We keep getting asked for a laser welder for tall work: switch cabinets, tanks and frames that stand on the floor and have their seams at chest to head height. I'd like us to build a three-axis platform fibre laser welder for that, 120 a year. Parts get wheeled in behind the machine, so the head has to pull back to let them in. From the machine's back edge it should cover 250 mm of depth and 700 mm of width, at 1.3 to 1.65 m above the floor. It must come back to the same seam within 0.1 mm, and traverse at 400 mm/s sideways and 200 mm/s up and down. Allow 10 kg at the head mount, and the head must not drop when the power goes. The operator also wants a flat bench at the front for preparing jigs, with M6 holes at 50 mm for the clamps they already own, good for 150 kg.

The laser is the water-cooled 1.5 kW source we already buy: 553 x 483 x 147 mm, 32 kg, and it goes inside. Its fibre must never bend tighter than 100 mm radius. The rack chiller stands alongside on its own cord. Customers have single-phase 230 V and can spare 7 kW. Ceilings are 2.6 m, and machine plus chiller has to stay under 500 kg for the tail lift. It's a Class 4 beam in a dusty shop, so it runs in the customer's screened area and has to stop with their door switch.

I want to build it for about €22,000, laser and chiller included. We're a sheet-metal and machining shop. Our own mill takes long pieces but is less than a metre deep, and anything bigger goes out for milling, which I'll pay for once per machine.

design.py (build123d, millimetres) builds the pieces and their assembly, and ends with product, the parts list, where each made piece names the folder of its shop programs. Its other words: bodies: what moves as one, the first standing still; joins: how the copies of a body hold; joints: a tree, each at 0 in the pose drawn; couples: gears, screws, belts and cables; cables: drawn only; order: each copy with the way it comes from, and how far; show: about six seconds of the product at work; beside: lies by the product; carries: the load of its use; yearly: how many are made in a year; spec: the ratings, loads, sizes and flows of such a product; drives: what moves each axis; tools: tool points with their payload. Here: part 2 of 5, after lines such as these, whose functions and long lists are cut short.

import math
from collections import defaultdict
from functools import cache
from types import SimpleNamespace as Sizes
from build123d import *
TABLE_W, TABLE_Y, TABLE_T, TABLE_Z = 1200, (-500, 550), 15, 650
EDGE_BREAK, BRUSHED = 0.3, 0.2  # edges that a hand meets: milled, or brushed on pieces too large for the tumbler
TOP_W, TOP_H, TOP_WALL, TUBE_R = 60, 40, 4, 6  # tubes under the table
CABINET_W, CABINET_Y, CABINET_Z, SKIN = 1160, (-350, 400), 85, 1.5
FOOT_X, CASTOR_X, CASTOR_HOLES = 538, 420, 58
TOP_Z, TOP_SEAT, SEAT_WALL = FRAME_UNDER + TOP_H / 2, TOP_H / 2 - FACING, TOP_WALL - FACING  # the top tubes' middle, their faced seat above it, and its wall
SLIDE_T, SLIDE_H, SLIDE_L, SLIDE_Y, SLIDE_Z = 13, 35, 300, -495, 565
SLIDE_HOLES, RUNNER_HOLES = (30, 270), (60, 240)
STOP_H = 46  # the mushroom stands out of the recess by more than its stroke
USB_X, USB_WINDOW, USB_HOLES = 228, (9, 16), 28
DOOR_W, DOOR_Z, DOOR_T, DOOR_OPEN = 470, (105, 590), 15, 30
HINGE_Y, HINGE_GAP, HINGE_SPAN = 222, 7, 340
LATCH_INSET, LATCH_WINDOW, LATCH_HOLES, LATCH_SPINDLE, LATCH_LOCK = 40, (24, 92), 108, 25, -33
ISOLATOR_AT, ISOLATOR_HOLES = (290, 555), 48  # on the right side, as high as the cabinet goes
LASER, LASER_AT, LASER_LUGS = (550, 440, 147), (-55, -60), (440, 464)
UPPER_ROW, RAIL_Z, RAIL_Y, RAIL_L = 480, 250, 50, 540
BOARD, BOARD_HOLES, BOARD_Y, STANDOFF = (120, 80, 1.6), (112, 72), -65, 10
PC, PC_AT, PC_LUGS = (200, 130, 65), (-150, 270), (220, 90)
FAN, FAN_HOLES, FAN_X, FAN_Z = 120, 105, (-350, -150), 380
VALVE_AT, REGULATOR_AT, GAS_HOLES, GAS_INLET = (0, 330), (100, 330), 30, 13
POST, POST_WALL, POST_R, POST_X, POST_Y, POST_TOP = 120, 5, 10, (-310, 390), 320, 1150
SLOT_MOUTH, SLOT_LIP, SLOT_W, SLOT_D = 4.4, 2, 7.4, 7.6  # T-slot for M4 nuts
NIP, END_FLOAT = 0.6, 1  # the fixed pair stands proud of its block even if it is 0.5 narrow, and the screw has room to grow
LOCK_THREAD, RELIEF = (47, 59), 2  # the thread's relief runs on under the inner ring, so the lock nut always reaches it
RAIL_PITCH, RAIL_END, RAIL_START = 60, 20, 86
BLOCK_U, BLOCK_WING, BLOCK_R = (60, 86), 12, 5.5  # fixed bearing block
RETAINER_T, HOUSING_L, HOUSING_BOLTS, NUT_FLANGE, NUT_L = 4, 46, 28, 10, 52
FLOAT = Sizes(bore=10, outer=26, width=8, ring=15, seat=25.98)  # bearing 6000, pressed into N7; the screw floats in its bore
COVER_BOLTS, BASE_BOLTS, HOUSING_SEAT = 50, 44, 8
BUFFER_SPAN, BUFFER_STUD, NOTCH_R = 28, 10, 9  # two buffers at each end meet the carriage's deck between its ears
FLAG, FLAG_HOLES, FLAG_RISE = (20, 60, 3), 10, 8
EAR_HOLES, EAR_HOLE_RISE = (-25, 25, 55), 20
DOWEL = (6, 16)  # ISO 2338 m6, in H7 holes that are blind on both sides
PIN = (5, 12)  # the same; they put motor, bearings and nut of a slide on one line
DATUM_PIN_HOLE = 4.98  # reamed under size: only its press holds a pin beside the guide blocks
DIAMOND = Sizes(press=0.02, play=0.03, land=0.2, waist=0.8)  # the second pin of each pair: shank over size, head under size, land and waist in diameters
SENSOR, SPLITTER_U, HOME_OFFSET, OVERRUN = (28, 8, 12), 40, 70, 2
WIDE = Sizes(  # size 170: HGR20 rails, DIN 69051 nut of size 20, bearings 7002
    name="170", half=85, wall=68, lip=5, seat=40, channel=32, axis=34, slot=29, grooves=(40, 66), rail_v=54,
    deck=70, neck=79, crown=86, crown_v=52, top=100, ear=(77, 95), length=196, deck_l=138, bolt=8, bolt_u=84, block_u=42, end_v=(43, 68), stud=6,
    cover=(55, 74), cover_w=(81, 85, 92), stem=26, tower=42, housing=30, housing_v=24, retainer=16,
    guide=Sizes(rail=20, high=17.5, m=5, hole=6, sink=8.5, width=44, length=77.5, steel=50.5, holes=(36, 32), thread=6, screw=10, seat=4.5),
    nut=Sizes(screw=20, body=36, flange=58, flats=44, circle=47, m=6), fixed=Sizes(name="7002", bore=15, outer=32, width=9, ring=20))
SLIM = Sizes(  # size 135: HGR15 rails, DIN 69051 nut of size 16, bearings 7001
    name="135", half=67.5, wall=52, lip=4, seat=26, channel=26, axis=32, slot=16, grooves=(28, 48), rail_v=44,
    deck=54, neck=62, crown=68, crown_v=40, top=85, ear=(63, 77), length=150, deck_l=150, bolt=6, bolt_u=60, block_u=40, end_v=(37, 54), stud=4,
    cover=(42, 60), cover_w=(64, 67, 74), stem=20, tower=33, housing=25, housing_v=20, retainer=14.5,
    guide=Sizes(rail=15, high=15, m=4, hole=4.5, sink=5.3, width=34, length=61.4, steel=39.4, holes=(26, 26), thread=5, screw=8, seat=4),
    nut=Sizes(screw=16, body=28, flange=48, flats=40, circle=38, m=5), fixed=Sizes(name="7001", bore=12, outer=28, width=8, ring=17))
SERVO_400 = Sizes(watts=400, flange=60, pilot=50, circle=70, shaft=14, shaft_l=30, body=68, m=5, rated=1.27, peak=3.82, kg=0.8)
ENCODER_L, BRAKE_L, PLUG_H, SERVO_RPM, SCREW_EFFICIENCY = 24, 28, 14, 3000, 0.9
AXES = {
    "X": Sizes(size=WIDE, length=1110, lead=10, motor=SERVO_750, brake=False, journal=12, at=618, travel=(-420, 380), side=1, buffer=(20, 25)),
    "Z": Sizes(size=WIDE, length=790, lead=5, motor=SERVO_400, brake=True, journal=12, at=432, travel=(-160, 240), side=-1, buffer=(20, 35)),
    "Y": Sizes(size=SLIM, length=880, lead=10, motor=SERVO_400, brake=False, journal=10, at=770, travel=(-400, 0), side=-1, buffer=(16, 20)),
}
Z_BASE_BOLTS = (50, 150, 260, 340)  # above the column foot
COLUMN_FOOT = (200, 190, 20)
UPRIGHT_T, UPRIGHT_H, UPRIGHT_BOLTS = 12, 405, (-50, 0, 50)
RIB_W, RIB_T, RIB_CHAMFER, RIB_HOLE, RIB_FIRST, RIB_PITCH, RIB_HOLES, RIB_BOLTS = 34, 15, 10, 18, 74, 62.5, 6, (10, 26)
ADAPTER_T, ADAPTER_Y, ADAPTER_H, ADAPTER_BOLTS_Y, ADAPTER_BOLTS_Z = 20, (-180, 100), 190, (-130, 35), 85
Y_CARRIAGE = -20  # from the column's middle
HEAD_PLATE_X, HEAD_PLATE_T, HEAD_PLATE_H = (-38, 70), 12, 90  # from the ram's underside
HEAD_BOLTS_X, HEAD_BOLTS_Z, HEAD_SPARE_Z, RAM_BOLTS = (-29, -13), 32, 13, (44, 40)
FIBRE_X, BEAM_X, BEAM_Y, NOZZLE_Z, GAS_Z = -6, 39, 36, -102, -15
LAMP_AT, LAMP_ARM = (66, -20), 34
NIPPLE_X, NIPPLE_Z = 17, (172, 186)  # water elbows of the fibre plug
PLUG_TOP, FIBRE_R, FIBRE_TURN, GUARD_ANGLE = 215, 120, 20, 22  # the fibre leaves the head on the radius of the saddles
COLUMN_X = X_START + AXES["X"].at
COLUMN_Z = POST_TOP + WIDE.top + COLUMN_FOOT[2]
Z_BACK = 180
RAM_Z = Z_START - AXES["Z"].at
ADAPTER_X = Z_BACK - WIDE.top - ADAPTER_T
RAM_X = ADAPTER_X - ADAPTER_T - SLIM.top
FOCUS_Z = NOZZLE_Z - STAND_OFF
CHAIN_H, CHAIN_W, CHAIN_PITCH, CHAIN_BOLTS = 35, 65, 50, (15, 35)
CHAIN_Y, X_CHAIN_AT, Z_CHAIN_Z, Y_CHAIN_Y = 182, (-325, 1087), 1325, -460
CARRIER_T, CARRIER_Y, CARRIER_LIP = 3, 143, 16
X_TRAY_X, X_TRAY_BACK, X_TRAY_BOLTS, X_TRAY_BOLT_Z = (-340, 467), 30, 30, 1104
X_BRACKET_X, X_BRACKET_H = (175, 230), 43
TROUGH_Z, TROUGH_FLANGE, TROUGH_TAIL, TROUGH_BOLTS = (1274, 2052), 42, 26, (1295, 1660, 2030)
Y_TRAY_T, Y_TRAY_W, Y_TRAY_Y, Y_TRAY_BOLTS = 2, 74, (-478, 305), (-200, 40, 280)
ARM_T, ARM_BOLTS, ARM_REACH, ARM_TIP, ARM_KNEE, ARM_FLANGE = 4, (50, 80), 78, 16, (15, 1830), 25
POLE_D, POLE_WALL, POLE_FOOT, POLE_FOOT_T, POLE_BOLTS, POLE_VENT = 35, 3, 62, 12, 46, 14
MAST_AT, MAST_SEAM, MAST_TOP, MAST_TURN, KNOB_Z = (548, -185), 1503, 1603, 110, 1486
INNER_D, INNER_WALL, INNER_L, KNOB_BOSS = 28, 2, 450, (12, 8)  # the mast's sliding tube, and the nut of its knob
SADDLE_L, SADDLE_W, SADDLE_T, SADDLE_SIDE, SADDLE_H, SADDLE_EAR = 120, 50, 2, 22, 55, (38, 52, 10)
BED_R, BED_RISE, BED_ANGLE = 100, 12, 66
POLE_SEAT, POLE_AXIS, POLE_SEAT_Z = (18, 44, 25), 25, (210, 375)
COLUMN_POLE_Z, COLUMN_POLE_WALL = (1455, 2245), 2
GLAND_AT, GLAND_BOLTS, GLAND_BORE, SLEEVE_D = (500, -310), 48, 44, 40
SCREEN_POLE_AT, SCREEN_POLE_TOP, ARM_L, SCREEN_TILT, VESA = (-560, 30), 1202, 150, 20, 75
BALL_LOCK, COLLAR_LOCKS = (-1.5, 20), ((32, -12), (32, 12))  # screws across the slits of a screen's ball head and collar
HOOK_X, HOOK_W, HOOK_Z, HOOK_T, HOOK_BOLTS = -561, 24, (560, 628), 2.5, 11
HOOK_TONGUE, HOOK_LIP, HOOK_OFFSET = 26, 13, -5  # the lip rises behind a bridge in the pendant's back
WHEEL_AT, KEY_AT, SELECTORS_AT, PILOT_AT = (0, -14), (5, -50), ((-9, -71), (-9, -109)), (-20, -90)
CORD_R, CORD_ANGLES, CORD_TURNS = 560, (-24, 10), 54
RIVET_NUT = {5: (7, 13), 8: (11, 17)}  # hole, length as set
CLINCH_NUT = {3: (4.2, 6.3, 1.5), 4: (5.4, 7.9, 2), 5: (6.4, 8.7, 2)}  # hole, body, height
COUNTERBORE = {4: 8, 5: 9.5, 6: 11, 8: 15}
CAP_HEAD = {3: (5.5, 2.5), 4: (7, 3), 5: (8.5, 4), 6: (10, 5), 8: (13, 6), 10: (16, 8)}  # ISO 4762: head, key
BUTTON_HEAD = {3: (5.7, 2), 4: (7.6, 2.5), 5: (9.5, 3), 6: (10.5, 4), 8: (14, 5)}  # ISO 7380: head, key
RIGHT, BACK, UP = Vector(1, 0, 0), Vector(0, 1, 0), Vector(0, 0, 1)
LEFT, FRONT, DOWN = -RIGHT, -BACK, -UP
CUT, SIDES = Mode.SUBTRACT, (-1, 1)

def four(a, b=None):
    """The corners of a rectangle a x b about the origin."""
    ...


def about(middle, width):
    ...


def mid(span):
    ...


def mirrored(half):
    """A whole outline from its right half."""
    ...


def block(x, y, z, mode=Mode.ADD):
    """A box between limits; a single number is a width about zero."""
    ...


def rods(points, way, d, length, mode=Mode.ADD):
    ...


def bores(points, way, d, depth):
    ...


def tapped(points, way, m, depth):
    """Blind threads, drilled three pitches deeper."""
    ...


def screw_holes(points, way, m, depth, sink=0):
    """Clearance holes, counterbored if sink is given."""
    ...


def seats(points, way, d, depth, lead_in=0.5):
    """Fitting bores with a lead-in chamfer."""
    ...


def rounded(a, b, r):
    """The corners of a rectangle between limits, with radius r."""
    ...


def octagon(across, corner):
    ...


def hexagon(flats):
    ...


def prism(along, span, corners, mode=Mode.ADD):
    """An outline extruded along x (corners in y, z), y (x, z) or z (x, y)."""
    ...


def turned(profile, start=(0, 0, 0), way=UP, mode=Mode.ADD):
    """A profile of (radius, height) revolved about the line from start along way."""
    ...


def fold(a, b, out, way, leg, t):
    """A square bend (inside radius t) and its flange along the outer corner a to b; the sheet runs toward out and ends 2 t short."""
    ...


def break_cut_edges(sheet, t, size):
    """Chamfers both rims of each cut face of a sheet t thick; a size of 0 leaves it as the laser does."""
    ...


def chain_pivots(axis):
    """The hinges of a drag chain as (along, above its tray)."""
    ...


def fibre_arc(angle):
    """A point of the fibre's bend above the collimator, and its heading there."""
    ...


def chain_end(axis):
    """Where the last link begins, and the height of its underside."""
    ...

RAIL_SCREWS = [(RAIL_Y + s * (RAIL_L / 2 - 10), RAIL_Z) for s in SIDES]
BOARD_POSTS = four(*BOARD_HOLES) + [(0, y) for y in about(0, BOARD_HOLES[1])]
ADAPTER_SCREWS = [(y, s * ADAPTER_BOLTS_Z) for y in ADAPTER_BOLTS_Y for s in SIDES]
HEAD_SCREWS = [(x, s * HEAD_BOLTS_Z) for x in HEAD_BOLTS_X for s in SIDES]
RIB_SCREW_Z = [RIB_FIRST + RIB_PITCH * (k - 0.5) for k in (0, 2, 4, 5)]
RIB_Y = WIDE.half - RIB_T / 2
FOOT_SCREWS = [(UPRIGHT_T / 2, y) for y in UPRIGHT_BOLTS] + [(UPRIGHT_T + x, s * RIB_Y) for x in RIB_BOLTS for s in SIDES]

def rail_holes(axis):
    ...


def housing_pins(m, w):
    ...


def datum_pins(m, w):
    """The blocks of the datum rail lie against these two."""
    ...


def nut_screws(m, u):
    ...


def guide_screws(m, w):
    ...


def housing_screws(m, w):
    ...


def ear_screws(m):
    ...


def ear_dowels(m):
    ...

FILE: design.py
@cache
def make_carriage(axis):
    m = AXES[axis].size
    with BuildPart() as carriage:
        prism("x", m.length, mirrored([(m.ear[1], m.deck), (m.ear[1], m.top), (m.ear[0], m.top), (m.ear[0], m.neck), (m.crown_v, m.neck), (m.crown_v, m.crown)]))
        if m.deck_l < m.length:
            for s in SIDES:
                prism("z", (m.deck, m.top), rounded(about(s * m.deck_l, m.deck_l), 2 * m.ear[0], NOTCH_R), CUT)
        seats(housing_pins(m, m.crown), DOWN, PIN[0], m.crown - m.deck)
        seats(datum_pins(m, m.crown), DOWN, DATUM_PIN_HOLE, m.crown - m.deck)
        screw_holes(guide_screws(m, m.crown), DOWN, m.guide.m, m.crown - m.deck, sink=m.crown - m.deck - m.guide.seat)
        screw_holes(housing_screws(m, m.crown), DOWN, 5, m.crown - m.deck, sink=m.crown - m.deck - HOUSING_SEAT)
        tapped([(u, v, m.top) for u, v in ear_screws(m)], DOWN, m.bolt, 2 * m.bolt + 2)
        seats([(u, v, m.top) for u, v in ear_dowels(m)], DOWN, DOWEL[0], DOWEL[1] / 2)
        for s in SIDES:
            tapped([(u, s * m.ear[1], m.deck + FLAG_RISE) for u in about(0, FLAG_HOLES)], FRONT * s, 3, 6)
            if m is WIDE:
                tapped([(u, s * m.ear[1], m.deck + EAR_HOLE_RISE) for u in EAR_HOLES], FRONT * s, 4, 10)
    return carriage.part


@cache
def make_sensor_flag():
    width, high, t = FLAG
    with BuildPart() as flag:
        prism("y", (0, t), rounded(width, (6 - high, 6), 2))
        screw_holes([(u, 0, 0) for u in about(0, FLAG_HOLES)], BACK, 3, t)
    return flag.part


# ================================================================ made pieces: column, adapters, head bracket
@cache
def make_column_foot():
    t = COLUMN_FOOT[2]
    with BuildPart() as plate:
        prism("z", (-t, 0), rounded(*COLUMN_FOOT[:2], 2))
        screw_holes([(x, y, 0) for x, y in ear_screws(WIDE)], DOWN, 8, t)
        seats([(x, y, -t) for x, y in ear_dowels(WIDE)], UP, DOWEL[0], DOWEL[1] / 2 + 2)
        screw_holes([(Z_BACK - COLUMN_X + x, y, -t) for x, y in FOOT_SCREWS], UP, 6, t, sink=7)
    return plate.part


@cache
def make_column_back():
    t = UPRIGHT_T
    with BuildPart() as plate:
        block((0, t), 2 * WIDE.half, (0, UPRIGHT_H))
        bores([(0, y, z) for y in about(0, BASE_BOLTS) for z in Z_BASE_BOLTS], RIGHT, 8, t)
        bores([(0, 0, z) for z in POLE_SEAT_Z], RIGHT, 6, t)
        screw_holes([(0, s * RIB_Y, z) for s in SIDES for z in RIB_SCREW_Z], RIGHT, 6, t, sink=7)
        tapped([(t / 2, y, 0) for y in UPRIGHT_BOLTS], UP, 6, 14)
    return plate.part


@cache
def make_column_rib():
    with BuildPart() as rib:
        prism("y", RIB_T, [(0, 0), (RIB_W, 0), (RIB_W, UPRIGHT_H - RIB_CHAMFER), (RIB_W - RIB_CHAMFER, UPRIGHT_H), (0, UPRIGHT_H)])
        bores([(RIB_W / 2 - 1, -RIB_T / 2, RIB_FIRST + k * RIB_PITCH) for k in range(RIB_HOLES)], BACK, RIB_HOLE, RIB_T)
        tapped([(0, 0, z) for z in RIB_SCREW_Z], RIGHT, 6, 13)
        tapped([(x, 0, 0) for x in RIB_BOLTS], UP, 6, 14)
    return rib.part


@cache
def make_z_adapter():
    t = ADAPTER_T
    with BuildPart() as plate:
        prism("x", (0, t), rounded(ADAPTER_Y, ADAPTER_H, 2))
        screw_holes([(0, v, u) for u, v in ear_screws(WIDE)], RIGHT, 8, t, sink=9)
        seats([(t, v, u) for u, v in ear_dowels(WIDE)], LEFT, DOWEL[0], DOWEL[1] / 2 + 2)
        seats([(0, mid(ADAPTER_BOLTS_Y), s * ADAPTER_BOLTS_Z) for s in SIDES], RIGHT, DOWEL[0], DOWEL[1] / 2)
        bores([(0, y, z) for y, z in ADAPTER_SCREWS], RIGHT, 8, t)
        tapped([(t / 2, ADAPTER_Y[0], z) for z in ARM_BOLTS], BACK, 5, 11)
    return plate.part


@cache
def make_y_adapter():
    t = ADAPTER_T
    with BuildPart() as plate:
        prism("x", (-t, 0), rounded(ADAPTER_Y, ADAPTER_H, 2))
        screw_holes([(0, Y_CARRIAGE + u, v) for u, v in ear_screws(SLIM)], LEFT, 6, t, sink=10)
        seats([(-t, Y_CARRIAGE + u, v) for u, v in ear_dowels(SLIM)], RIGHT, DOWEL[0], DOWEL[1] / 2 + 2)
        seats([(0, mid(ADAPTER_BOLTS_Y), s * ADAPTER_BOLTS_Z) for s in SIDES], LEFT, DOWEL[0], DOWEL[1] / 2 + 2)
        screw_holes([(0, y, z) for y, z in ADAPTER_SCREWS], LEFT, 8, t)
    return plate.part


@cache
def make_head_bracket():
    t = HEAD_PLATE_T
    with BuildPart() as plate:
        prism("y", (-t, 0), rounded(HEAD_PLATE_X, HEAD_PLATE_H, 4))
        screw_holes([(SLIM.axis + w, 0, v) for v, w in four(*RAM_BOLTS)], FRONT, 5, t, sink=6)
        screw_holes([(x, -t, z) for x, z in HEAD_SCREWS], BACK, 5, t, sink=5)
        bores([(HEAD_BOLTS_X[0], 0, s * HEAD_SPARE_Z) for s in SIDES], FRONT, 6, t)  # for a wire feeder
    return plate.part


# ================================================================ made pieces: chain carriers
@cache
def make_x_chain_tray(edge=BRUSHED):
    t, (x0, x1), back = CARRIER_T, X_TRAY_X, POST_Y - POST / 2
    with BuildPart() as tray:
        block(X_TRAY_X, (CARRIER_Y + 2 * t, back - 2 * t), (-t, 0))
        fold((x0, CARRIER_Y, -t), (x1, CARRIER_Y, -t), FRONT, UP, CARRIER_LIP, t)
        fold((x0, back, -t), (x1, back, -t), BACK, UP, X_TRAY_BACK, t)
        screw_holes([(x, back, X_TRAY_BOLT_Z - X_CHAIN_AT[1]) for post in POST_X for x in about(post, X_TRAY_BOLTS)], FRONT, 5, t)
        screw_holes([(X_CHAIN_AT[0] + u, CHAIN_Y, 0) for u in CHAIN_BOLTS], DOWN, 4, t)
        break_cut_edges(tray, t, edge)
    return tray.part


@cache
def make_x_chain_bracket():
    t, (x0, x1), back = CARRIER_T, X_BRACKET_X, POST_Y - WIDE.ear[1]
    along, high = chain_end("X")
    with BuildPart() as bracket:
        block(X_BRACKET_X, (CARRIER_Y, back - 2 * t), (-t, 0))
        fold((x0, back, -t), (x1, back, -t), BACK, UP, X_BRACKET_H, t)
        screw_holes([(COLUMN_X + u, back, POST_TOP + WIDE.deck + EAR_HOLE_RISE - X_CHAIN_AT[1] - high) for u in EAR_HOLES[1:]], FRONT, 4, t)
        screw_holes([(X_CHAIN_AT[0] + along + u, CHAIN_Y, 0) for u in CHAIN_BOLTS], DOWN, 4, t)
    return bracket.part


@cache
def make_z_chain_trough(edge=BRUSHED):
    t, (z0, z1), back = CARRIER_T, TROUGH_Z, POST_Y - WIDE.half
    with BuildPart() as trough:
        block((-t, 0), (CARRIER_Y, back - 2 * t), TROUGH_Z)
        block((-t, 0), (CARRIER_Y, CHAIN_Y + CHAIN_W / 2), (z0 - TROUGH_TAIL, z0))
        fold((0, back, z0), (0, back, z1), BACK, LEFT, TROUGH_FLANGE, t)
        screw_holes([(-WIDE.slot, back, z) for z in TROUGH_BOLTS], FRONT, 4, t)
        screw_holes([(0, CHAIN_Y, Z_CHAIN_Z + u) for u in CHAIN_BOLTS], LEFT, 4, t)
        break_cut_edges(trough, t, edge)
    return trough.part


@cache
def make_y_chain_tray(edge=BRUSHED):
    t, (y0, y1) = Y_TRAY_T, Y_TRAY_Y
    with BuildPart() as tray:
        block(Y_TRAY_W - 4 * t, Y_TRAY_Y, (0, t))
        for s in SIDES:
            fold((s * Y_TRAY_W / 2, y0, 0), (s * Y_TRAY_W / 2, y1, 0), RIGHT * s, UP, CARRIER_LIP, t)
        screw_holes([(0, y, 0) for y in (*Y_TRAY_BOLTS, *(Y_CHAIN_Y + u for u in CHAIN_BOLTS))], UP, 4, t)
        break_cut_edges(tray, t, edge)
    return tray.part


@cache
def make_chain_arm():
    """On the Z adapter's front edge: a shelf for the Y chain's end and an upright tab for the Z chain's."""
    t, x0, x1, z0 = ARM_T, ADAPTER_X - ADAPTER_T, ADAPTER_X + ADAPTER_T, RAM_Z + ARM_BOLTS[0] - 12
    shelf_x, shelf_z = about(RAM_X + SLIM.slot, CHAIN_W), RAM_Z + SLIM.half + Y_TRAY_T + chain_end("Y")[1]
    tab_x, tab_z = Z_BACK - CARRIER_T - chain_end("Z")[1], Z_CHAIN_Z + chain_end("Z")[0]
    with BuildPart() as arm:
        prism("y", (0, t), [(x0, z0, 3), (x1, z0), (x1, tab_z + CHAIN_PITCH), (tab_x + 2 * t, tab_z + CHAIN_PITCH), (tab_x + 2 * t, shelf_z - 2 * t, 3),
                            (shelf_x[0], shelf_z - 2 * t), (shelf_x[0], shelf_z - ARM_TIP), (*ARM_KNEE, 10), (x0, RAM_Z + ADAPTER_H / 2 + 20, 10)])
        fold((shelf_x[0], 0, shelf_z), (shelf_x[1], 0, shelf_z), UP, BACK, t + CHAIN_PITCH, t)
        fold((tab_x, 0, tab_z), (tab_x, 0, tab_z + CHAIN_PITCH), LEFT, BACK, ARM_REACH, t)
        fold((x1 + 2 * t, t, z0), (x1 + 2 * t, t, tab_z + CHAIN_PITCH), RIGHT, FRONT, ARM_FLANGE, t)  # stiffens the upright
        screw_holes([(ADAPTER_X + ADAPTER_T / 2, 0, RAM_Z + z) for z in ARM_BOLTS], BACK, 5, t)
        screw_holes([(mid(shelf_x), t + u, shelf_z) for u in CHAIN_BOLTS], DOWN, 4, t)
        screw_holes([(tab_x, CHAIN_Y - POST_Y - ADAPTER_Y[0] + t, tab_z + u) for u in CHAIN_BOLTS], RIGHT, 4, t)
    return arm.part


# ================================================================ made pieces: masts
@cache
def make_pole_foot():
    with BuildPart() as plate:
        prism("z", (0, POLE_FOOT_T), rounded(POLE_FOOT, POLE_FOOT, 3))
        screw_holes([(x, y, 0) for x, y in four(POLE_BOLTS)], UP, 6, POLE_FOOT_T)
        bores([(0, 0, 0)], UP, POLE_VENT, POLE_FOOT_T)
    return plate.part


def round_tube(d, wall, length):
    rods([(0, 0, 0)], UP, d, length)
    bores([(0, 0, 0)], UP, d - 2 * wall, length)


@cache
def make_mast():
    z0 = TABLE_Z + POLE_FOOT_T
    with BuildPart() as tube:
        round_tube(POLE_D, POLE_WALL, MAST_SEAM - z0)
        screw_holes([(0, 0, KNOB_Z - z0)], FRONT, 6, POLE_D)
    return tube.part


@cache
def make_mast_slider():
    with BuildPart() as tube:
        round_tube(INNER_D, INNER_WALL, INNER_L)
    return tube.part


@cache
def make_mast_neck():
    with BuildPart() as tube:
        round_tube(POLE_D, POLE_WALL, MAST_TOP - MAST_SEAM)
    return tube.part


@cache
def make_column_pole():
    with BuildPart() as tube:
        round_tube(POLE_D, COLUMN_POLE_WALL, COLUMN_POLE_Z[1] - COLUMN_POLE_Z[0])
        screw_holes([(POLE_D / 2, 0, COLUMN_Z + z - COLUMN_POLE_Z[0]) for z in POLE_SEAT_Z], LEFT, 6, POLE_D, sink=POLE_D / 2)
    return tube.part


@cache
def make_screen_pole():
    with BuildPart() as tube:
        round_tube(POLE_D, POLE_WALL, SCREEN_POLE_TOP - TABLE_Z - POLE_FOOT_T)
    return tube.part


@cache
def make_saddle_base():
    with BuildPart() as plate:
        block(SADDLE_W, SADDLE_W, (0, SADDLE_T))
    return plate.part


@cache
def make_saddle_cheek():
    half, (inner, outer, drop) = SADDLE_L / 2, SADDLE_EAR
    with BuildPart() as cheek:
        with BuildSketch(Plane.XZ):
            with BuildLine():
                Polyline(*mirrored([(half, SADDLE_SIDE), (half, -drop), (outer, -drop), (inner, 0)]))
                ThreePointArc((-half, SADDLE_SIDE), (0, SADDLE_H), (half, SADDLE_SIDE))
            make_face()
            with Locations((0, SADDLE_SIDE - 2)):
                SlotOverall(12, 7, rotation=90, mode=CUT)  # for a cable tie
            with Locations(*((s * (half - 6), 0) for s in SIDES)):
                Circle(2.25, mode=CUT)
        extrude(amount=SADDLE_T / 2, both=True)
    return cheek.part


@cache
def make_saddle_bed():
    reach = BED_R * math.tan(math.radians(BED_ANGLE / 2))
    with BuildPart() as bed:
        with BuildSketch(Plane.XZ):
            Circle(BED_R)
            Circle(BED_R - SADDLE_T, mode=CUT)
            Polygon((0, 0), (2 * reach, 2 * BED_R), (-2 * reach, 2 * BED_R), align=None, mode=Mode.INTERSECT)
        extrude(amount=SADDLE_W / 2, both=True)
    return bed.part


@cache
def make_pole_seat():
    deep, width, high = POLE_SEAT
    with BuildPart() as seat:
        prism("z", high, rounded((-POLE_AXIS, deep - POLE_AXIS), width, 1))
        Cylinder(POLE_D / 2, high, mode=CUT)
        screw_holes([(0, 0, 0)], LEFT, 6, POLE_AXIS)
    return seat.part


@cache
def make_relay_board():
    with BuildPart() as board:
        block(*BOARD[:2], (0, BOARD[2]))
        bores([(x, y, 0) for x, y in BOARD_POSTS], UP, 3.2, BOARD[2])
    return board.part


# ================================================================ bought: fasteners
@cache
def make_cap_screw(m, length):
    head, key = CAP_HEAD[m]
    with BuildPart() as screw:
        turned([(0, -length), (0.4 * m, -length), (m / 2, 0.1 * m - length), (m / 2, 0), (head / 2, 0), (head / 2, 0.9 * m), (head / 2 - 0.1 * m, m), (0, m)])
        prism("z", (0.45 * m, m), hexagon(key), CUT)
    return screw.part


@cache
def make_button_screw(m, length):
    (head, key), high = BUTTON_HEAD[m], 0.55 * m
    with BuildPart() as screw:
        turned([(0, -length), (0.4 * m, -length), (m / 2, 0.1 * m - length), (m / 2, 0), (head / 2, 0), (head / 2, 0.2 * high), (0.4 * head, 0.65 * high), (0.23 * head, high), (0, high)])
        prism("z", (0.4 * high, high), hexagon(key), CUT)
    return screw.part


@cache
def make_ring(bore, outer, width):
    """A washer, or one ring of a bearing."""
    with BuildPart() as ring:
        round_tube(outer, (outer - bore) / 2, width)
    return ring.part


@cache
def make_nut(m, flats, high):
    with BuildPart() as nut:
        prism("z", (0, high), hexagon(flats))
        bores([(0, 0, 0)], UP, m, high)
    return nut.part


@cache
def make_rivet_nut(m, wall):
    """As set: its head flush with the wall, its sleeve upset behind it."""
    r, length = RIVET_NUT[m][0] / 2, RIVET_NUT[m][1]
    with BuildPart() as nut:
        turned([(r - 0.8, 0), (r + 0.5, 0), (r, -0.5), (r, -wall), (r + 1.2, -wall), (r + 1.2, -wall - 1.5), (r, -wall - 1.5), (r, -length),
                (m / 2, -length), (m / 2, -wall - 2), (r - 0.8, -wall - 2)])
    return nut.part


@cache
def make_clinch_nut(m):
    hole, body, high = CLINCH_NUT[m]
    with BuildPart() as nut:
        turned([(m / 2, -0.9), (hole / 2, -0.9), (hole / 2, 0), (body / 2, 0), (body / 2, high), (m / 2, high)])
    return nut.part


@cache
def make_dowel(d, length):
    with BuildPart() as pin:
        rods([(0, 0, 0)], UP, d, length)
        chamfer(pin.edges().filter_by(GeomType.CIRCLE), d / 10)
    return pin.part


@cache
def make_diamond_pin(d, length):
    """Its head bears on two lands, so it locates along y only and takes up 0.07 either way in the distance of the holes."""
    shank, head, lead_in, land, half = (d + DIAMOND.press) / 2, (d - DIAMOND.play) / 2, d / 10, DIAMOND.land * d / 2, length / 2
    with BuildPart() as pin:
        turned([(0, 0), (shank - lead_in, 0), (shank, lead_in), (shank, half), (head, half), (head, length - lead_in), (head - lead_in, length), (0, length)])
        for s in SIDES:
            prism("z", (half, length), [(s * land, -d / 2), (s * d, -d / 2), (s * d, d / 2), (s * land, d / 2), (s * DIAMOND.waist * d / 2, 0)][::s], CUT)
    return pin.part


@cache
def make_slot_nut():
    """A sprung ball presses on the slot's floor and keeps the nut where it is put."""
    with BuildPart() as nut:
        block((-6, 10), (-4, 0), 7)
        bores([(0, 0, 0)], FRONT, 4, 4)
        with Locations((6, SLOT_LIP - SLOT_D + 2, 0)):
            Sphere(2)
    return nut.part


@cache
def make_standoff():
    with BuildPart() as post:
        prism("z", (0, STANDOFF), hexagon(5.5))
        rods([(0, 0, 0)], DOWN, 3, 5)
        bores([(0, 0, STANDOFF)], DOWN, 3, 7)
    return post.part


@cache
def make_earth_stud():
    with BuildPart() as stud:
        turned([(0, -8), (2.5, -8), (2.5, 0), (6, 0), (6, 2), (0, 2)])
        prism("z", (2, 5.5), hexagon(8))
    return stud.part


@cache
def make_grommet(hole, wall):
    r = hole / 2
    with BuildPart() as grommet:
        turned([(r - 3, -2), (r + 2, -2), (r + 2, 0), (r, 0), (r, wall), (r + 0.8, wall), (r - 0.5, wall + 2), (r - 3, wall + 2)])
    return grommet.part


@cache
def make_tube_plug():
    with BuildPart() as plug:
        prism("x", (0, 2), rounded(TOP_W, TOP_H, TUBE_R))
        prism("x", (-12, 0), rounded(TOP_W - 2 * TOP_WALL, TOP_H - 2 * TOP_WALL, TUBE_R - TOP_WALL))
        block((-12, 0), TOP_W - 12, TOP_H - 12, CUT)
        block((0, 2), TOP_W, (TOP_SEAT, TOP_H), CUT)  # its rim is pared flush with the faced seat
    return plug.part


@cache
def make_pole_plug():
    with BuildPart() as plug:
        rods([(0, 0, 0)], UP, POLE_D, 4)
        rods([(0, 0, 0)], DOWN, POLE_D - 2 * POLE_WALL - 3, 15)
        rods([(0, 0, z) for z in (-4, -8, -12)], DOWN, POLE_D - 2 * POLE_WALL + 0.08, 1.5)
    return plug.part


# ================================================================ bought: drive train
@cache
def make_rail(axis):
    g = AXES[axis].size.guide
    h = g.rail / 2
    with BuildPart() as rail:
        prism("x", (RAIL_START + 2, AXES[axis].length - 2), mirrored([(h, 0), (h, g.high - 10), (h - 2.5, g.high - 8), (h - 2.5, g.high - 6), (h, g.high - 4), (h, g.high - 1), (h - 1, g.high)]))
        for d, depth in ((g.hole, g.high), (COUNTERBORE[g.m], g.sink)):
            bores([(u, 0, g.high) for u in rail_holes(axis)], DOWN, d, depth)
    return rail.part

@cache
def make_guide_block(axis):
    m = AXES[axis].size
    g, high, h = m.guide, m.deck - m.seat, m.guide.rail / 2 + 0.03
    with BuildPart() as runner:
        block(g.steel, g.width, (4.5, high))
        block(g.length, g.width - 1, (4.5, high - 1))  # return caps and wipers
        prism("x", g.length, mirrored([(h, 0), (h, g.high - 10), (h - 2.5, g.high - 8), (h - 2.5, g.high - 6), (h, g.high - 4), (h, g.high + 0.03)]), CUT)
        bores([(u, v, high) for u, v in four(*g.holes)], DOWN, g.m, g.thread)
    return runner.part


@cache
def make_ball_screw(axis):
    a, m = AXES[axis], AXES[axis].size
    shoulder, tip, j, b, s, f = BLOCK_U[0] + 2 * m.fixed.width, a.length + FLOAT.width, a.journal / 2, m.fixed.bore / 2, m.nut.screw / 2, FLOAT.bore / 2
    u0, u1 = LOCK_THREAD
    with BuildPart() as screw:
        turned([(0, 28), (j - 0.5, 28), (j, 28.5), (j, u0), (b - 0.5, u0), (b, u0 + 0.5), (b, u1), (b - 0.8, u1), (b - 0.8, u1 + RELIEF), (b, u1 + RELIEF),
                (b, shoulder), (s, shoulder), (s, a.length - 4), (f + 2, a.length - 3),
                (f + 2, a.length - END_FLOAT), (f, a.length - END_FLOAT), (f, tip - 0.5), (f - 0.5, tip), (0, tip)], way=RIGHT)
    return screw.part


@cache
def make_ball_nut(axis):
    m, u = AXES[axis].size, -HOUSING_L / 2 - NUT_FLANGE
    with BuildPart() as nut:
        rods([(u, 0, m.axis)], RIGHT, m.nut.flange, NUT_FLANGE)
        block((u, 0), m.nut.flange + 2, about(m.axis, m.nut.flats), Mode.INTERSECT)
        rods([(u, 0, m.axis)], RIGHT, m.nut.body - 0.04, NUT_L)
        bores([(u, 0, m.axis)], RIGHT, m.nut.screw + 0.1, NUT_L)
        screw_holes(nut_screws(m, u) + [(u, v, m.axis) for v in about(0, m.nut.circle)], RIGHT, m.nut.m, NUT_FLANGE)
        nipple = Vector(u, 0, m.axis) + BACK.rotate(Axis.X, 22.5) * m.nut.circle / 2
        turned([(0, 0), (3, 0), (3, 4), (2, 5), (3, 8), (1.5, 10), (0, 10)], nipple, LEFT)  # for grease
    return nut.part


@cache
def make_lock_nut(axis):
    b = AXES[axis].size.fixed
    with BuildPart() as nut:
        rods([(0, 0, 0)], UP, b.ring, 5)
        prism("z", (5, 11), octagon(b.ring + 2, 3))
        bores([(0, 0, 0)], UP, b.bore, 11)
    return nut.part


@cache
def make_coupling(axis):
    a = AXES[axis]
    r = a.motor.shaft / 2 + 10
    with BuildPart() as coupling:
        turned([(a.motor.shaft / 2, 4), (r, 4), (r, 20), (r - 2, 20), (r - 2, 29), (r, 29), (r, 45), (a.journal / 2, 45), (a.journal / 2, 27), (a.motor.shaft / 2, 27)], way=RIGHT)
        for u in (12, 37):  # slit hubs with their clamp screws
            block(about(u, 16), (0, r), 1.2, CUT)
            bores([(u, r - 5, 5)], UP, 8, r)
            rods([(u, r - 5, -5)], UP, 4, 10)
            rods([(u, r - 5, 5)], UP, 7, 4)
    return coupling.part


def plug_places(axis):
    """Where the power, the encoder and the brake plug stand along the motor."""
    a = AXES[axis]
    return 14 - a.motor.body, -a.motor.body - BRAKE_L * a.brake - ENCODER_L / 2, -a.motor.body - BRAKE_L / 2


@cache
def make_stator(axis):
    s = AXES[axis].motor
    corners = four(s.circle / math.sqrt(2))
    with BuildPart() as case:
        prism("x", (-7, 0), octagon(s.flange, 2))
        prism("x", (-s.body, -7), octagon(s.flange, 9))
        bores([(-7, v, w) for v, w in corners], LEFT, 2 * s.m + 2, s.body)
        screw_holes([(0, v, w) for v, w in corners], LEFT, s.m, 7)
        rods([(0, 0, 0)], RIGHT, s.pilot - 0.04, 3)
        block(about(plug_places(axis)[0], 20), (0, s.flange / 2 + PLUG_H), 18)
        bores([(3, 0, 0)], LEFT, s.shaft + 0.1, s.body + 3)
        bores([(-14, 0, 0)], LEFT, s.flange / 2 + 1, s.body - 26)
    return case.part


@cache
def make_rotor(axis):
    a, s = AXES[axis], AXES[axis].motor
    with BuildPart() as rotor:
        rods([(s.shaft_l, 0, 0)], LEFT, s.shaft, s.shaft_l + s.body - 1)
        rods([(-14.1, 0, 0)], LEFT, s.flange / 2, s.body - 26.2)
        rods([(0, 0, 0)], LEFT, 8, -plug_places(axis)[1])
        rods([(plug_places(axis)[1], 0, 0)], RIGHT, 30, 1.5)  # code disc
        if a.brake:
            rods([(-s.body - 4, 0, 0)], LEFT, 38, 3)  # brake disc
    return rotor.part


@cache
def make_encoder(axis):
    s = AXES[axis].motor
    with BuildPart() as cap:
        prism("x", (-ENCODER_L, 0), rounded(s.flange - 6, s.flange - 6, 0.4 * s.flange))
        chamfer(cap.faces().sort_by(Axis.X)[0].edges(), 2)
        block(about(-ENCODER_L / 2, 16), (0, s.flange / 2 + PLUG_H), 16)
        bores([(0, 0, 0)], LEFT, 38, ENCODER_L - 6)
    return cap.part


@cache
def make_brake():
    s = SERVO_400
    with BuildPart() as brake:
        prism("x", (-BRAKE_L, 0), octagon(s.flange, 9))
        bores([(0, v, w) for v, w in four(s.circle / math.sqrt(2))], LEFT, 2 * s.m + 2, BRAKE_L)
        block(about(-BRAKE_L / 2, 14), (0, s.flange / 2 + PLUG_H), 14)  # keyed two-pole plug
        bores([(0, 0, 0)], LEFT, 12, BRAKE_L)
        bores([(-3.8, 0, 0)], LEFT, 40, 3.4)
    return brake.part


@cache
def make_buffer(axis):
    (d, length), r = AXES[axis].buffer, AXES[axis].size.stud / 2
    with BuildPart() as buffer:
        turned([(0, -BUFFER_STUD), (r, -BUFFER_STUD), (r, 0), (d / 2, 0), (d / 2, length, 2), (0, length)])
    return buffer.part


@cache
def make_sensor(length):
    """A flat proximity switch or the splitter that gathers their leads; one sunk screw holds it."""
    with BuildPart() as sensor:
        prism("y", (0, SENSOR[1]), rounded(length, SENSOR[2], 1.5))
        screw_holes([(0, SENSOR[1], 0)], FRONT, 4, SENSOR[1], sink=4)
    return sensor.part


@cache
def make_drag_chain(axis):
    """Two side bands, lids on both faces of each link, and a screw plate in each end link."""
    pivots, h, inner = chain_pivots(axis), CHAIN_H / 2, CHAIN_W / 2 - 6
    links = [Pos(*a) * Rot(0, 0, math.degrees(math.atan2(b[1] - a[1], b[0] - a[0]))) for a, b in zip(pivots, pivots[1:])]
    along, high = chain_end(axis)
    with BuildPart() as chain:
        with BuildSketch(Plane.XZ.offset(inner), Plane.XZ.offset(-CHAIN_W / 2)):
            with Locations(*links):
                Polygon((0.4, -h), (CHAIN_PITCH - 0.4, -h), (CHAIN_PITCH - 0.4, 0), (CHAIN_PITCH - 8, h), (8, h), (0.4, 0), align=None)
            with Locations(*pivots[1:-1]):
                Circle(h - 2)
                Circle(3, mode=CUT)
        extrude(amount=CHAIN_W / 2 - inner)
        with BuildSketch(Plane.XZ):
            with Locations(*(link * Pos(CHAIN_PITCH / 2, 3.75 - h) for link in links[1:-1])):
                Rectangle(CHAIN_PITCH - 3, 2.5)
            with Locations(*(link * Pos(CHAIN_PITCH / 2, h - 2) for link in links[1:-1])):
                Rectangle(CHAIN_PITCH - 17, 2.5)
        extrude(amount=inner, both=True)
        block((4, CHAIN_PITCH - 4), 2 * inner, (0, 4))
        block((along + 8, along + CHAIN_PITCH - 8), 2 * inner, (high, high + 4))
        screw_holes([(u0 + u, 0, w) for u0, w in ((0, 0), (along, high)) for u in CHAIN_BOLTS], UP, 4, 4)
    return chain.part


# ================================================================ bought: welding head; its back at y = 0, x from the ram's underside
@cache
def make_head_body():
    with BuildPart() as body:
        prism("y", (0, 2 * BEAM_Y), rounded((HEAD_PLATE_X[0], LAMP_AT[0]), HEAD_PLATE_H, 4))
        block((-26, 58), about(BEAM_Y, 40), (-22, 22), CUT)  # mirror chamber
        bores([(x, BEAM_Y, 0) for x in (FIBRE_X, BEAM_X)], UP, 24, 45)
        bores([(BEAM_X, BEAM_Y, 0)], DOWN, 24, 45)
        bores([(x, 0, z) for x, z in HEAD_SCREWS], BACK, 5, 11)
        bores([(LAMP_AT[0], y, LAMP_AT[1]) for y in about(BEAM_Y, 30)], LEFT, 4, 7)
        for x in (0, 20):  # water fittings
            turned([(0, 0), (6, 0), (6, 8), (4, 8), (4, 16), (0, 16)], (x, 2 * BEAM_Y, 30), BACK)
        turned([(0, 0), (6, 0), (6, 8), (4, 8), (4, 16), (0, 16)], (BEAM_X, 2 * BEAM_Y, GAS_Z), BACK)  # gas, led to the nozzle under the window
        bores([(BEAM_X, 2 * BEAM_Y + 16, GAS_Z)], FRONT, 4, 27)
        bores([(BEAM_X, 2 * BEAM_Y - 8, GAS_Z)], DOWN, 3, 27)
        bores([(BEAM_X, BEAM_Y, -42)], BACK, 4, BEAM_Y - 5)
        block(about(BEAM_X, 36), (2 * BEAM_Y, 2 * BEAM_Y + 5), (-43, -33))  # drawer of the protective window
    return body.part


@cache
def make_collimator():
    with BuildPart() as tube:
        prism("z", (45, 67), rounded(50, 50, 6))
        turned([(0, 67), (17, 67), (17, 118), (14, 120), (14, 158), (0, 158)])
        bores([(0, 0, 45)], UP, 24, 70)
        bores([(0, 0, 45)], UP, 16, 113)  # QBH socket, with slots for the plug's pins
        block(21, 4.1, (154, 158), CUT)
    return tube.part


@cache
def make_fibre_plug():
    with BuildPart() as plug:
        for k in range(15):  # spring guard
            point, way = fibre_arc(GUARD_ANGLE * k / 14)
            with BuildSketch(Plane(point, x_dir=RIGHT.rotate(Axis.Z, -FIBRE_TURN), z_dir=way)):
                Circle(8 if k % 2 else 6)
        loft(ruled=True)
        turned([(0, 130), (7, 130), (8, 132), (8, 164), (11, 164), (11, PLUG_TOP), (0, PLUG_TOP)])
        rods([(-10.3, 0, 156)], RIGHT, 4, 20.6)  # QBH bayonet pins
        block(2 * NIPPLE_X + 9, 9, about(NIPPLE_Z[0], 9))
        rods([(s * NIPPLE_X, 0, NIPPLE_Z[0]) for s in SIDES], UP, 8, NIPPLE_Z[1] - NIPPLE_Z[0])
    return plug.part


@cache
def make_fibre_lock():
    """The bayonet ring of the QBH socket: the plug's pins pass its gate, and a quarter turn brings its lip over them."""
    with BuildPart() as ring:
        turned([(14, 140), (17, 140), (17, 162), (15, 164), (8.1, 164), (8.1, 158), (14, 158)])
        block(4.6, 21.4, (158, 164), CUT)
    return ring.part


@cache
def make_lens(thick):
    with BuildPart() as lens:
        rods([(0, 0, 0)], UP, 24, thick)
    return lens.part


@cache
def make_mirror():
    with BuildPart() as mirror_:
        block(26, 22, 2.5)
        rods([(0, 10, 0)], BACK, 6, 10)
    return mirror_.part


@cache
def make_wobble_motor():
    with BuildPart() as motor:
        turned([(0, 0), (18, 0), (18, 17, 2), (0, 17)])
    return motor.part


@cache
def make_nozzle():
    with BuildPart() as nozzle:
        turned([(11, -45), (14.5, -45), (14.5, NOZZLE_Z + 9), (8, NOZZLE_Z + 7), (6, NOZZLE_Z), (4, NOZZLE_Z), (5, NOZZLE_Z + 9), (11, NOZZLE_Z + 13)])
    return nozzle.part


@cache
def make_camera():
    with BuildPart() as camera:
        rods([(0, 0, 45)], UP, 28, 70)
        prism("z", (115, 150), rounded(34, 34, 3))
    return camera.part


@cache
def make_lamp():
    """Finned blue LED spot on a foot; it is aimed at the focus."""
    with BuildPart() as lamp:
        block((0, 3), 42, 16)
        screw_holes([(0, y, 0) for y in about(0, 30)], RIGHT, 4, 3)
        rods([(0, 0, 0)], RIGHT, 10, LAMP_ARM)
        fins = [p for k in range(5) for p in ((9, 6 + 6 * k), (13, 6 + 6 * k), (13, 9 + 6 * k), (9, 9 + 6 * k))]
        turned([(0, -8), (9, -8), *fins, (9, 44), (0, 44)], (LAMP_ARM, 0, 0), Vector(BEAM_X - LAMP_AT[0] - LAMP_ARM, 0, FOCUS_Z - LAMP_AT[1]))
    return lamp.part


# ================================================================ bought: cabinet hardware
@cache
def make_levelling_foot():
    with BuildPart() as foot:
        turned([(0, 0), (40, 0), (40, 7), (14, 22), (8, 22), (8, 110), (0, 110)])
        prism("z", (22, 34), hexagon(22))
    return foot.part


@cache
def make_castor_fork():
    with BuildPart() as fork:
        prism("z", (-3, 0), rounded(74, 74, 6))
        screw_holes([(x, y, 0) for x, y in four(CASTOR_HOLES)], DOWN, 6, 3)
        rods([(0, 0, -3)], DOWN, 52, 10)
        prism("y", 44, [(-22, -13), (30, -13), (36, -56, 8), (14, -56, 8)])
        block((-30, 40), 38, (-60, -17), CUT)
        rods([(24, -23, -47)], BACK, 10, 46)
    return fork.part


@cache
def make_castor_wheel():
    with BuildPart() as wheel:
        turned([(5, -18), (25, -18, 4), (25, 18, 4), (5, 18)], (24, 0, -47), BACK)
    return wheel.part


@cache
def make_hinge_leaf():
    with BuildPart() as leaf:
        for s in SIDES:
            rods([(0, 0, s * 10.1)], UP * s, 12, 20)
            block((0, DOOR_T + 1), (0, 5), (s * 10.1, s * 30.1))
        rods([(0, 0, -20)], UP, 6, 40)
    return leaf.part


@cache
def make_hinge_knuckle():
    with BuildPart() as knuckle:
        Cylinder(6, 20)
        block((0, 11), (-HINGE_GAP, -3), 20)
        Cylinder(3.05, 20, mode=CUT)
    return knuckle.part


@cache
def make_latch():
    with BuildPart() as latch:
        prism("x", (-8, 0), rounded(32, 124, 12))
        prism("x", (0, 14), rounded(LATCH_WINDOW[0] - 1, LATCH_WINDOW[1] - 1, 8))
        prism("x", (-8, -6), rounded(20, (-44, 38), 8), CUT)
        rods([(-10, 0, LATCH_LOCK)], RIGHT, 16, 32)  # lock cylinder: without its key the spindle does not turn
        block((-10, 2), 1.5, about(LATCH_LOCK, 8), CUT)
        bores([(0, 0, z) for z in about(0, LATCH_HOLES)], LEFT, 4, 6.5)
        bores([(-8, 0, LATCH_SPINDLE)], RIGHT, 10.1, 22)
    return latch.part


@cache
def make_latch_handle():
    with BuildPart() as handle:
        prism("x", (-12, -8.1), rounded(18, (-48, 10), 8))
        rods([(-9, 0, 0)], RIGHT, 10, 23.1)
        block((14, DOOR_T + 5.5), 7, 7)
        bores([(DOOR_T + 6, 0, 0)], LEFT, 5, 14)
    return handle.part


@cache
def make_latch_tongue():
    with BuildPart() as tongue:
        rods([(14.1, 0, 0)], RIGHT, 16, 5)
        prism("x", (DOOR_T + 1.2 + SKIN, DOOR_T + 6), rounded(18, (-38, 9), 5))
        block((14, DOOR_T + 5.5), 7.1, 7.1, CUT)
        screw_holes([(DOOR_T + 6, 0, 0)], LEFT, 5, 2)
    return tongue.part


@cache
def make_slide_channel():
    with BuildPart() as channel:
        block((0, SLIDE_T - 2), (0, SLIDE_L), SLIDE_H)
        block((4, 9), (0, SLIDE_L), SLIDE_H - 5, CUT)
        block((1.5, SLIDE_T), (0, SLIDE_L), 22, CUT)
        screw_holes([(0, y, 0) for y in SLIDE_HOLES], RIGHT, 4, 1.5)
    return channel.part


@cache
def make_slide_runner():
    with BuildPart() as runner:
        block((4.1, 8.9), (0, SLIDE_L), SLIDE_H - 5.2)
        block((8, SLIDE_T), (0, SLIDE_L), 20)
        bores([(SLIDE_T, y, 0) for y in SLIDE_HOLES], LEFT, 12, SLIDE_T)
        bores([(SLIDE_T, y, 0) for y in RUNNER_HOLES], LEFT, 4, SLIDE_T)
    return runner.part


@cache
def make_keyboard():
    with BuildPart() as keyboard:
        prism("z", (0, 14), rounded(360, 130, 6))
        with Locations((0, 0, 16)), GridLocations(19, 19, 18, 6):
            Box(15, 15, 4)
    return keyboard.part


@cache
def make_button_bezel():
    with BuildPart() as bezel:
        turned([(0, -40), (9, -40), (9, -14), (11, -14), (11, 0), (14.5, 0), (14.5, 9), (13, 11), (11.5, 11), (11.5, 4), (0, 4)])
    return bezel.part


@cache
def make_button_cap():
    with BuildPart() as cap:
        turned([(0, 4), (11.4, 4), (11.4, 12, 1.5), (0, 12)])
    return cap.part


@cache
def make_stop_mushroom():
    with BuildPart() as cap:
        turned([(0, 4), (11.4, 4), (11.4, STOP_H - 14), (20, STOP_H - 12), (20, STOP_H - 3, 3), (8, STOP_H), (0, STOP_H)])
    return cap.part


@cache
def make_usb_socket():
    with BuildPart() as socket:
        prism("y", (0, 10), rounded(12, 38, 5))
        block(11, (10, 30), 18)
        block(5.2, (0, 9), 12.6, CUT)  # USB type A
        bores([(0, 0, z) for z in about(0, USB_HOLES)], BACK, 3, 8)
    return socket.part


@cache
def make_conduit_flange():
    with BuildPart() as flange:
        prism("z", (0, 6), rounded(62, 62, 4))
        turned([(0, 6), (26, 6), (26, 14), (24.5, 16), (24.5, 30), (0, 30)])
        bores([(0, 0, 0)], UP, GLAND_BORE, 30)
        screw_holes([(x, y, 0) for x, y in four(GLAND_BOLTS)], UP, 5, 6)
    return flange.part


@cache
def make_star_knob():
    with BuildPart() as knob:
        with BuildSketch(Plane.XY.offset(20)) as star:
            Circle(17)
            with PolarLocations(20, 5):
                Circle(7.5, mode=CUT)
            fillet(star.vertices(), 2)
        extrude(amount=10)
        turned([(0, 0), (3, 0), (3, 15), (7, 15), (8, 20), (0, 20)])
    return knob.part


@cache
def make_monitor_arm():
    with BuildPart() as arm:
        Cylinder(26, 50)
        block(16, (0, 40), 50)
        block(22, (30 - ARM_L, 0), 32)
        rods([(0, 30 - ARM_L, 0)], FRONT, 12, 30)
        with Locations((0, -ARM_L, 0)):
            Sphere(12)
        Cylinder(POLE_D / 2, 50, mode=CUT)
        block(2, (0, 40), 50, CUT)
        screw_holes([(0, *p) for p in COLLAR_LOCKS], LEFT, 6, 8)
        bores([(0, *p) for p in COLLAR_LOCKS], RIGHT, 6, 8)
    return arm.part


@cache
def make_monitor_head():
    with BuildPart() as head:
        prism("y", (-45, -42), rounded(VESA + 15, VESA + 15, 6))
        rods([(0, -42, 0)], BACK, 32, 45)
        block(16, (-6, 3), (0, 26))
        Sphere(12, mode=CUT)
        block(2, (-25, 3), (-16, 26), CUT)
        screw_holes([(0, *BALL_LOCK)], LEFT, 5, 8)
        bores([(0, *BALL_LOCK)], RIGHT, 5, 8)
        screw_holes([(x, -45, z) for x, z in four(VESA)], BACK, 4, 3)  # VESA 75
    return head.part


@cache
def make_monitor(size, view):
    """Its back at y = 0."""
    width, high, deep = size
    with BuildPart() as case:
        prism("y", (-deep, 18 - deep), rounded(width, high, 8))
        fillet(case.faces().sort_by(Axis.Y)[0].edges(), 2)
        with BuildSketch(Plane.XZ.offset(deep - 18)):
            RectangleRounded(width - 16, high - 16, 10)
        with BuildSketch(Plane.XZ):
            RectangleRounded(0.7 * width, 0.7 * high, 10)
        loft()
        block(view[0] + 3, (-deep, 4 - deep), view[1] + 3, CUT)
        bores([(x, 0, z) for x, z in four(VESA)], FRONT, 4, 9)  # VESA 75
        rods([(width / 2 - 12, -deep, 11 - high / 2)], FRONT, 6, 1)  # power key
    return case.part


@cache
def make_screen(size, view):
    with BuildPart() as panel:
        block(view[0], (2 - size[2], 4 - size[2]), view[1])
    return panel.part


@cache
def make_pendant():
    """Its back at y = 0, the hook's tongue at z = 0."""
    pocket, deep = about(HOOK_OFFSET, HOOK_W + 1), HOOK_T - HOOK_TONGUE - 0.5
    with BuildPart() as case:
        prism("y", (-38, 0), mirrored([(26, -141, 12), (33, -100, 60), (29, -55, 60), (36, -12, 50), (30, 24, 14), (18, 40, 8)]))
        fillet(case.faces().sort_by(Axis.Y)[0].edges(), 5)
        block(pocket, (deep, 0), (-HOOK_LIP, HOOK_T), CUT)
        block(pocket, (deep, deep + HOOK_T + 1), (0, HOOK_LIP + 1), CUT)
        for y in (deep + HOOK_T + 1, -HOOK_T - 0.5):  # room for the hook's bends
            block(pocket, (y, y + HOOK_T + 0.5), (0, 2 * HOOK_T), CUT)
        bores([(HOOK_OFFSET, 0, 22)], FRONT, 20, 3)
        turned([(0, -2), (8, -2), (7, 20), (4.5, 62), (0, 62)], (10, -20, -141), DOWN)  # strain relief with its ribs
        for k in range(5):
            rods([(10, -20, -167 - 7 * k)], DOWN, 15 - k * 0.8, 3)
        rods([(PILOT_AT[0], -38, PILOT_AT[1])], FRONT, 4, 2)  # pilot light
        rods([(x, -38, z) for x, z in (WHEEL_AT, KEY_AT, *SELECTORS_AT)], FRONT, 6.08, 6)  # knurled spindles of its encoder and switches
        bores([(10, -20, -203)], UP, 5, 30)
    return case.part


@cache
def make_magnet():
    with BuildPart() as magnet:
        rods([(0, 0, 0)], UP, 20, 3)
    return magnet.part


def cord_line(share):
    """The middle line of the pendant's coiled cord, from its lower end (0) to its upper (1)."""
    first, angle = (math.radians(CORD_ANGLES[0] + s * (CORD_ANGLES[1] - CORD_ANGLES[0])) for s in (0, share))
    return Vector(math.cos(first) - math.cos(angle), 0, math.sin(angle) - math.sin(first)) * CORD_R


@cache
def make_coiled_cord():
    with BuildPart() as cord:
        for k in range(2 * CORD_TURNS + 1):
            share = k / (2 * CORD_TURNS)
            with BuildSketch(Plane(cord_line(share), x_dir=BACK, z_dir=cord_line(share + 0.001) - cord_line(share))):
                Circle(8.5 if k % 2 else 5.5)
        loft(ruled=True)
        rods([(0, 0, 1)], Vector(9, 0, 69), 4.8, 70)
        rods([(9, 0, 68)], UP, 5.08, 37)
    return cord.part


@cache
def make_handwheel():
    with BuildPart() as wheel:
        turned([(0, 6), (3, 6), (3, 0), (28, 0), (27, 7), (22, 9), (22, 20, 2), (0, 20)])
        with Locations((0, 0, 16)), PolarLocations(23, 24):
            Cylinder(1.8, 10, mode=CUT)
        with Locations((0, 0, 4)), PolarLocations(28, 50):
            Box(2.6, 0.5, 6, mode=CUT)  # ticks
        rods([(0, -14, 20)], UP, 8, 12)
    return wheel.part


@cache
def make_selector():
    with BuildPart() as knob:
        turned([(0, 6), (3, 6), (3, 0), (15, 0), (15, 1.5), (8.5, 1.5), (7.5, 17, 1), (0, 17)])
        block(1.2, (0, 9), (16.2, 17), CUT)
    return knob.part


@cache
def make_pendant_key():
    with BuildPart() as key:
        turned([(0, 6), (3, 6), (3, 0), (6.5, 0), (6.5, 9, 3), (0, 9)])
    return key.part


# ================================================================ bought: electrics
@cache
def make_laser_source():
    length, width, high = LASER
    with BuildPart() as source:
        block(length, width, (0, high))
        block((length / 2, length / 2 + 3), 482.6, (0, high))  # 19 inch front
        for x, y in four(*LASER_LUGS):
            block(about(x, 40), about(y, 24), (0, 3))
        screw_holes([(x, y, 0) for x, y in four(*LASER_LUGS)], UP, 5, 3)
        rods([(-length / 2, y, 35) for y in (-90, 0)], LEFT, 20, 35)  # water
        rods([(-length / 2, 180, 110)], LEFT, 22, 25)  # fibre
        rods([(-length / 2, y, 40) for y in (100, 150)], LEFT, 24, 15)  # mains, control
        with Locations((length / 2 + 3, 0, high / 2)), GridLocations(0, 12, 1, 30):
            Box(4, 5, high - 50, mode=CUT)
    return source.part


@cache
def make_pc():
    with BuildPart() as pc:
        block(*PC[:2], (0, PC[2]))
        block(PC_LUGS[0] + 16, PC[1], (0, 3))
        screw_holes([(x, y, 0) for x, y in four(*PC_LUGS)], UP, 5, 3)
        with Locations((0, 0, PC[2])), GridLocations(10, 0, 19, 1):
            Box(6, PC[1], 20, mode=CUT)
    return pc.part


@cache
def make_panel_unit(size):
    """A drive, controller or filter: a case with two lugs on the backplate, cooling slots and a row of sockets."""
    deep, width, high = size
    with BuildPart() as unit:
        block((0, deep - 8), width, high)
        block((0, 3), width, high + 26)
        screw_holes([(0, 0, s * (high / 2 + 7)) for s in SIDES], RIGHT, 4, 3)
        for z in (-45, -15, 15, 45):
            block((deep - 8, deep), width - 12, about(z, 18))
        with Locations(*((deep / 2, 0, s * high / 2) for s in SIDES)), GridLocations(8, 0, deep // 12, 1):
            Box(3, width - 14, 6, mode=CUT)
    return unit.part


@cache
def make_din_rail():
    with BuildPart() as rail:  # EN 60715, 35 x 7.5
        prism("y", RAIL_L, [(x, z) for z, x in mirrored([(13.5, 0), (13.5, 6.5), (17.5, 6.5), (17.5, 7.5), (12.5, 7.5), (12.5, 1)])])
        screw_holes([(0, y - RAIL_Y, 0) for y, _ in RAIL_SCREWS], RIGHT, 4, 1)
    return rail.part


RAIL_UNITS = {  # place along the rail, depth, width, height
    "Terminal row": (250, 50, 100, 60), "Breaker": (175, 75, 36, 85), "Contactor": (128, 90, 45, 80), "Safety relay": (78, 115, 45, 100),
    "Supply 24 V": (10, 120, 63, 125), "Supply 12 V": (-55, 100, 40, 90), "Supply 15 V": (-115, 100, 50, 90)}


@cache
def make_rail_unit(name):
    _, deep, width, high = RAIL_UNITS[name]
    with BuildPart() as unit:
        block((3, 0.7 * deep), width, high)
        block((3, deep), width, high - 30)
        block((3, 6.5), width, 32, CUT)
        block((6.5, 7.5), width, 35.2, CUT)  # clips over the rail's lips
        bores([(0.7 * deep, 9 * (k - (width // 9 - 1) / 2), s * (high / 2 - 7)) for k in range(int(width // 9)) for s in SIDES], LEFT, 5.5, 4)
    return unit.part


@cache
def make_fan():
    with BuildPart() as fan:
        prism("y", (-38, 0), rounded(FAN, FAN, 6))
        bores([(0, 0, 0)], FRONT, FAN - 5, 38)
        rods([(0, -2, 0)], FRONT, 48, 34)
        block(FAN - 2, (-38, -34), 6)
        with Locations(*(Pos(0, -17, 0) * Rot(0, 360 * k / 7, 0) * Pos(38, 0, 0) * Rot(40, 0, 0) for k in range(7))):
            Box(34, 1.5, 26)
        bores([(x, 0, z) for x, z in four(FAN_HOLES)], FRONT, 4, 10)
    return fan.part


@cache
def make_gas_valve():
    with BuildPart() as valve:
        block(30, (-28, 0), 44)
        rods([(0, -14, 22)], UP, 26, 34)
        bores([(0, 0, z) for z in about(0, GAS_HOLES)], FRONT, 4, 10)
    return valve.part


@cache
def make_gas_regulator():
    with BuildPart() as regulator:
        block(40, (-40, 0), 44)
        turned([(0, 0), (16, 0), (16, 14), (13, 16), (13, 42, 2), (0, 42)], (0, -20, 22))
        block((20, 44), (-32, -8), 30)
        rods([(32, -20, 15)], UP, 20, 80)  # flowmeter
        rods([(32, -32, 0)], FRONT, 16, 18)  # its needle valve
        rods([(0, 0, 0)], BACK, GAS_INLET - 1, 18)
        bores([(0, 18, 0)], FRONT, 6, 14)  # outlet: push-in for 6 mm tube
        rods([(0, -20, -22)], DOWN, 14, 18)
        bores([(0, -20, -40)], UP, 8, 14)  # inlet: push-in for 8 mm tube
        bores([(0, 0, z) for z in about(0, GAS_HOLES)], FRONT, 4, 10)
    return regulator.part


@cache
def make_isolator():
    with BuildPart() as switch:
        prism("x", (-48, 0), rounded(60, 60, 4))
        rods([(0, 0, 0)], RIGHT, 22, 10)
        bores([(0, y, z) for y, z in four(ISOLATOR_HOLES)], LEFT, 4, 10)
    return switch.part


@cache
def make_isolator_handle():
    with BuildPart() as handle:
        prism("x", (0, 3), rounded(64, 64, 4))
        rods([(3, 0, 0)], RIGHT, 48, 10)
        prism("z", 12, rounded((10, 32), 46, 4))
        prism("y", 6, rounded((0, 24), (-44, -20), 4))
        bores([(13, -3, -35)], BACK, 8.5, 6)
        bores([(0, 0, 0)], RIGHT, 22, 10 - SKIN)
        screw_holes([(0, y, z) for y, z in four(ISOLATOR_HOLES)], RIGHT, 4, 3)
    return handle.part


@cache
def make_interlock_socket():
    with BuildPart() as socket:  # M12, twelve poles, IEC 61076-2-101
        turned([(0, -12), (8, -12), (8, 0), (7.5, 0), (7.5, 14), (6, 14), (6, 6), (4, 6), (4, 13), (0, 13)])
        prism("z", (0, 4), hexagon(20))
        block((3, 4), 1.5, (6, 13), CUT)
    return socket.part


@cache
def make_mains_gland():
    with BuildPart() as gland:
        turned([(0, -10), (12.5, -10), (12.5, 0), (15, 0), (15, 23), (11, 30), (0, 30)])
        prism("z", (0, 6), hexagon(33))
        bores([(0, 0, -10)], UP, 15.4, 40)
    return gland.part


@cache
def make_mains_plug():
    with BuildPart() as plug:  # IEC 60309, 63 A, two poles and earth
        turned([(0, 0), (15, 0), (18, 35), (28, 45), (40, 130), (40, 160), (34.7, 160), (34.7, 227), (31, 227), (31, 165), (0, 165)], way=RIGHT)
        for angle, d in ((270, 10), (30, 8), (150, 8)):
            rods([(165, 18.25 * math.cos(math.radians(angle)), 18.25 * math.sin(math.radians(angle)))], RIGHT, d, 58)
    return plug.part


# ================================================================ bought: chiller; the fan's face at y = 0
CHILLER_PORTS, CHILLER_PORT_Z, CHILLER_FAN_Z, CHILLER_LEADS = (-160, -108, 108, 160), 365, 185, (178, 325)
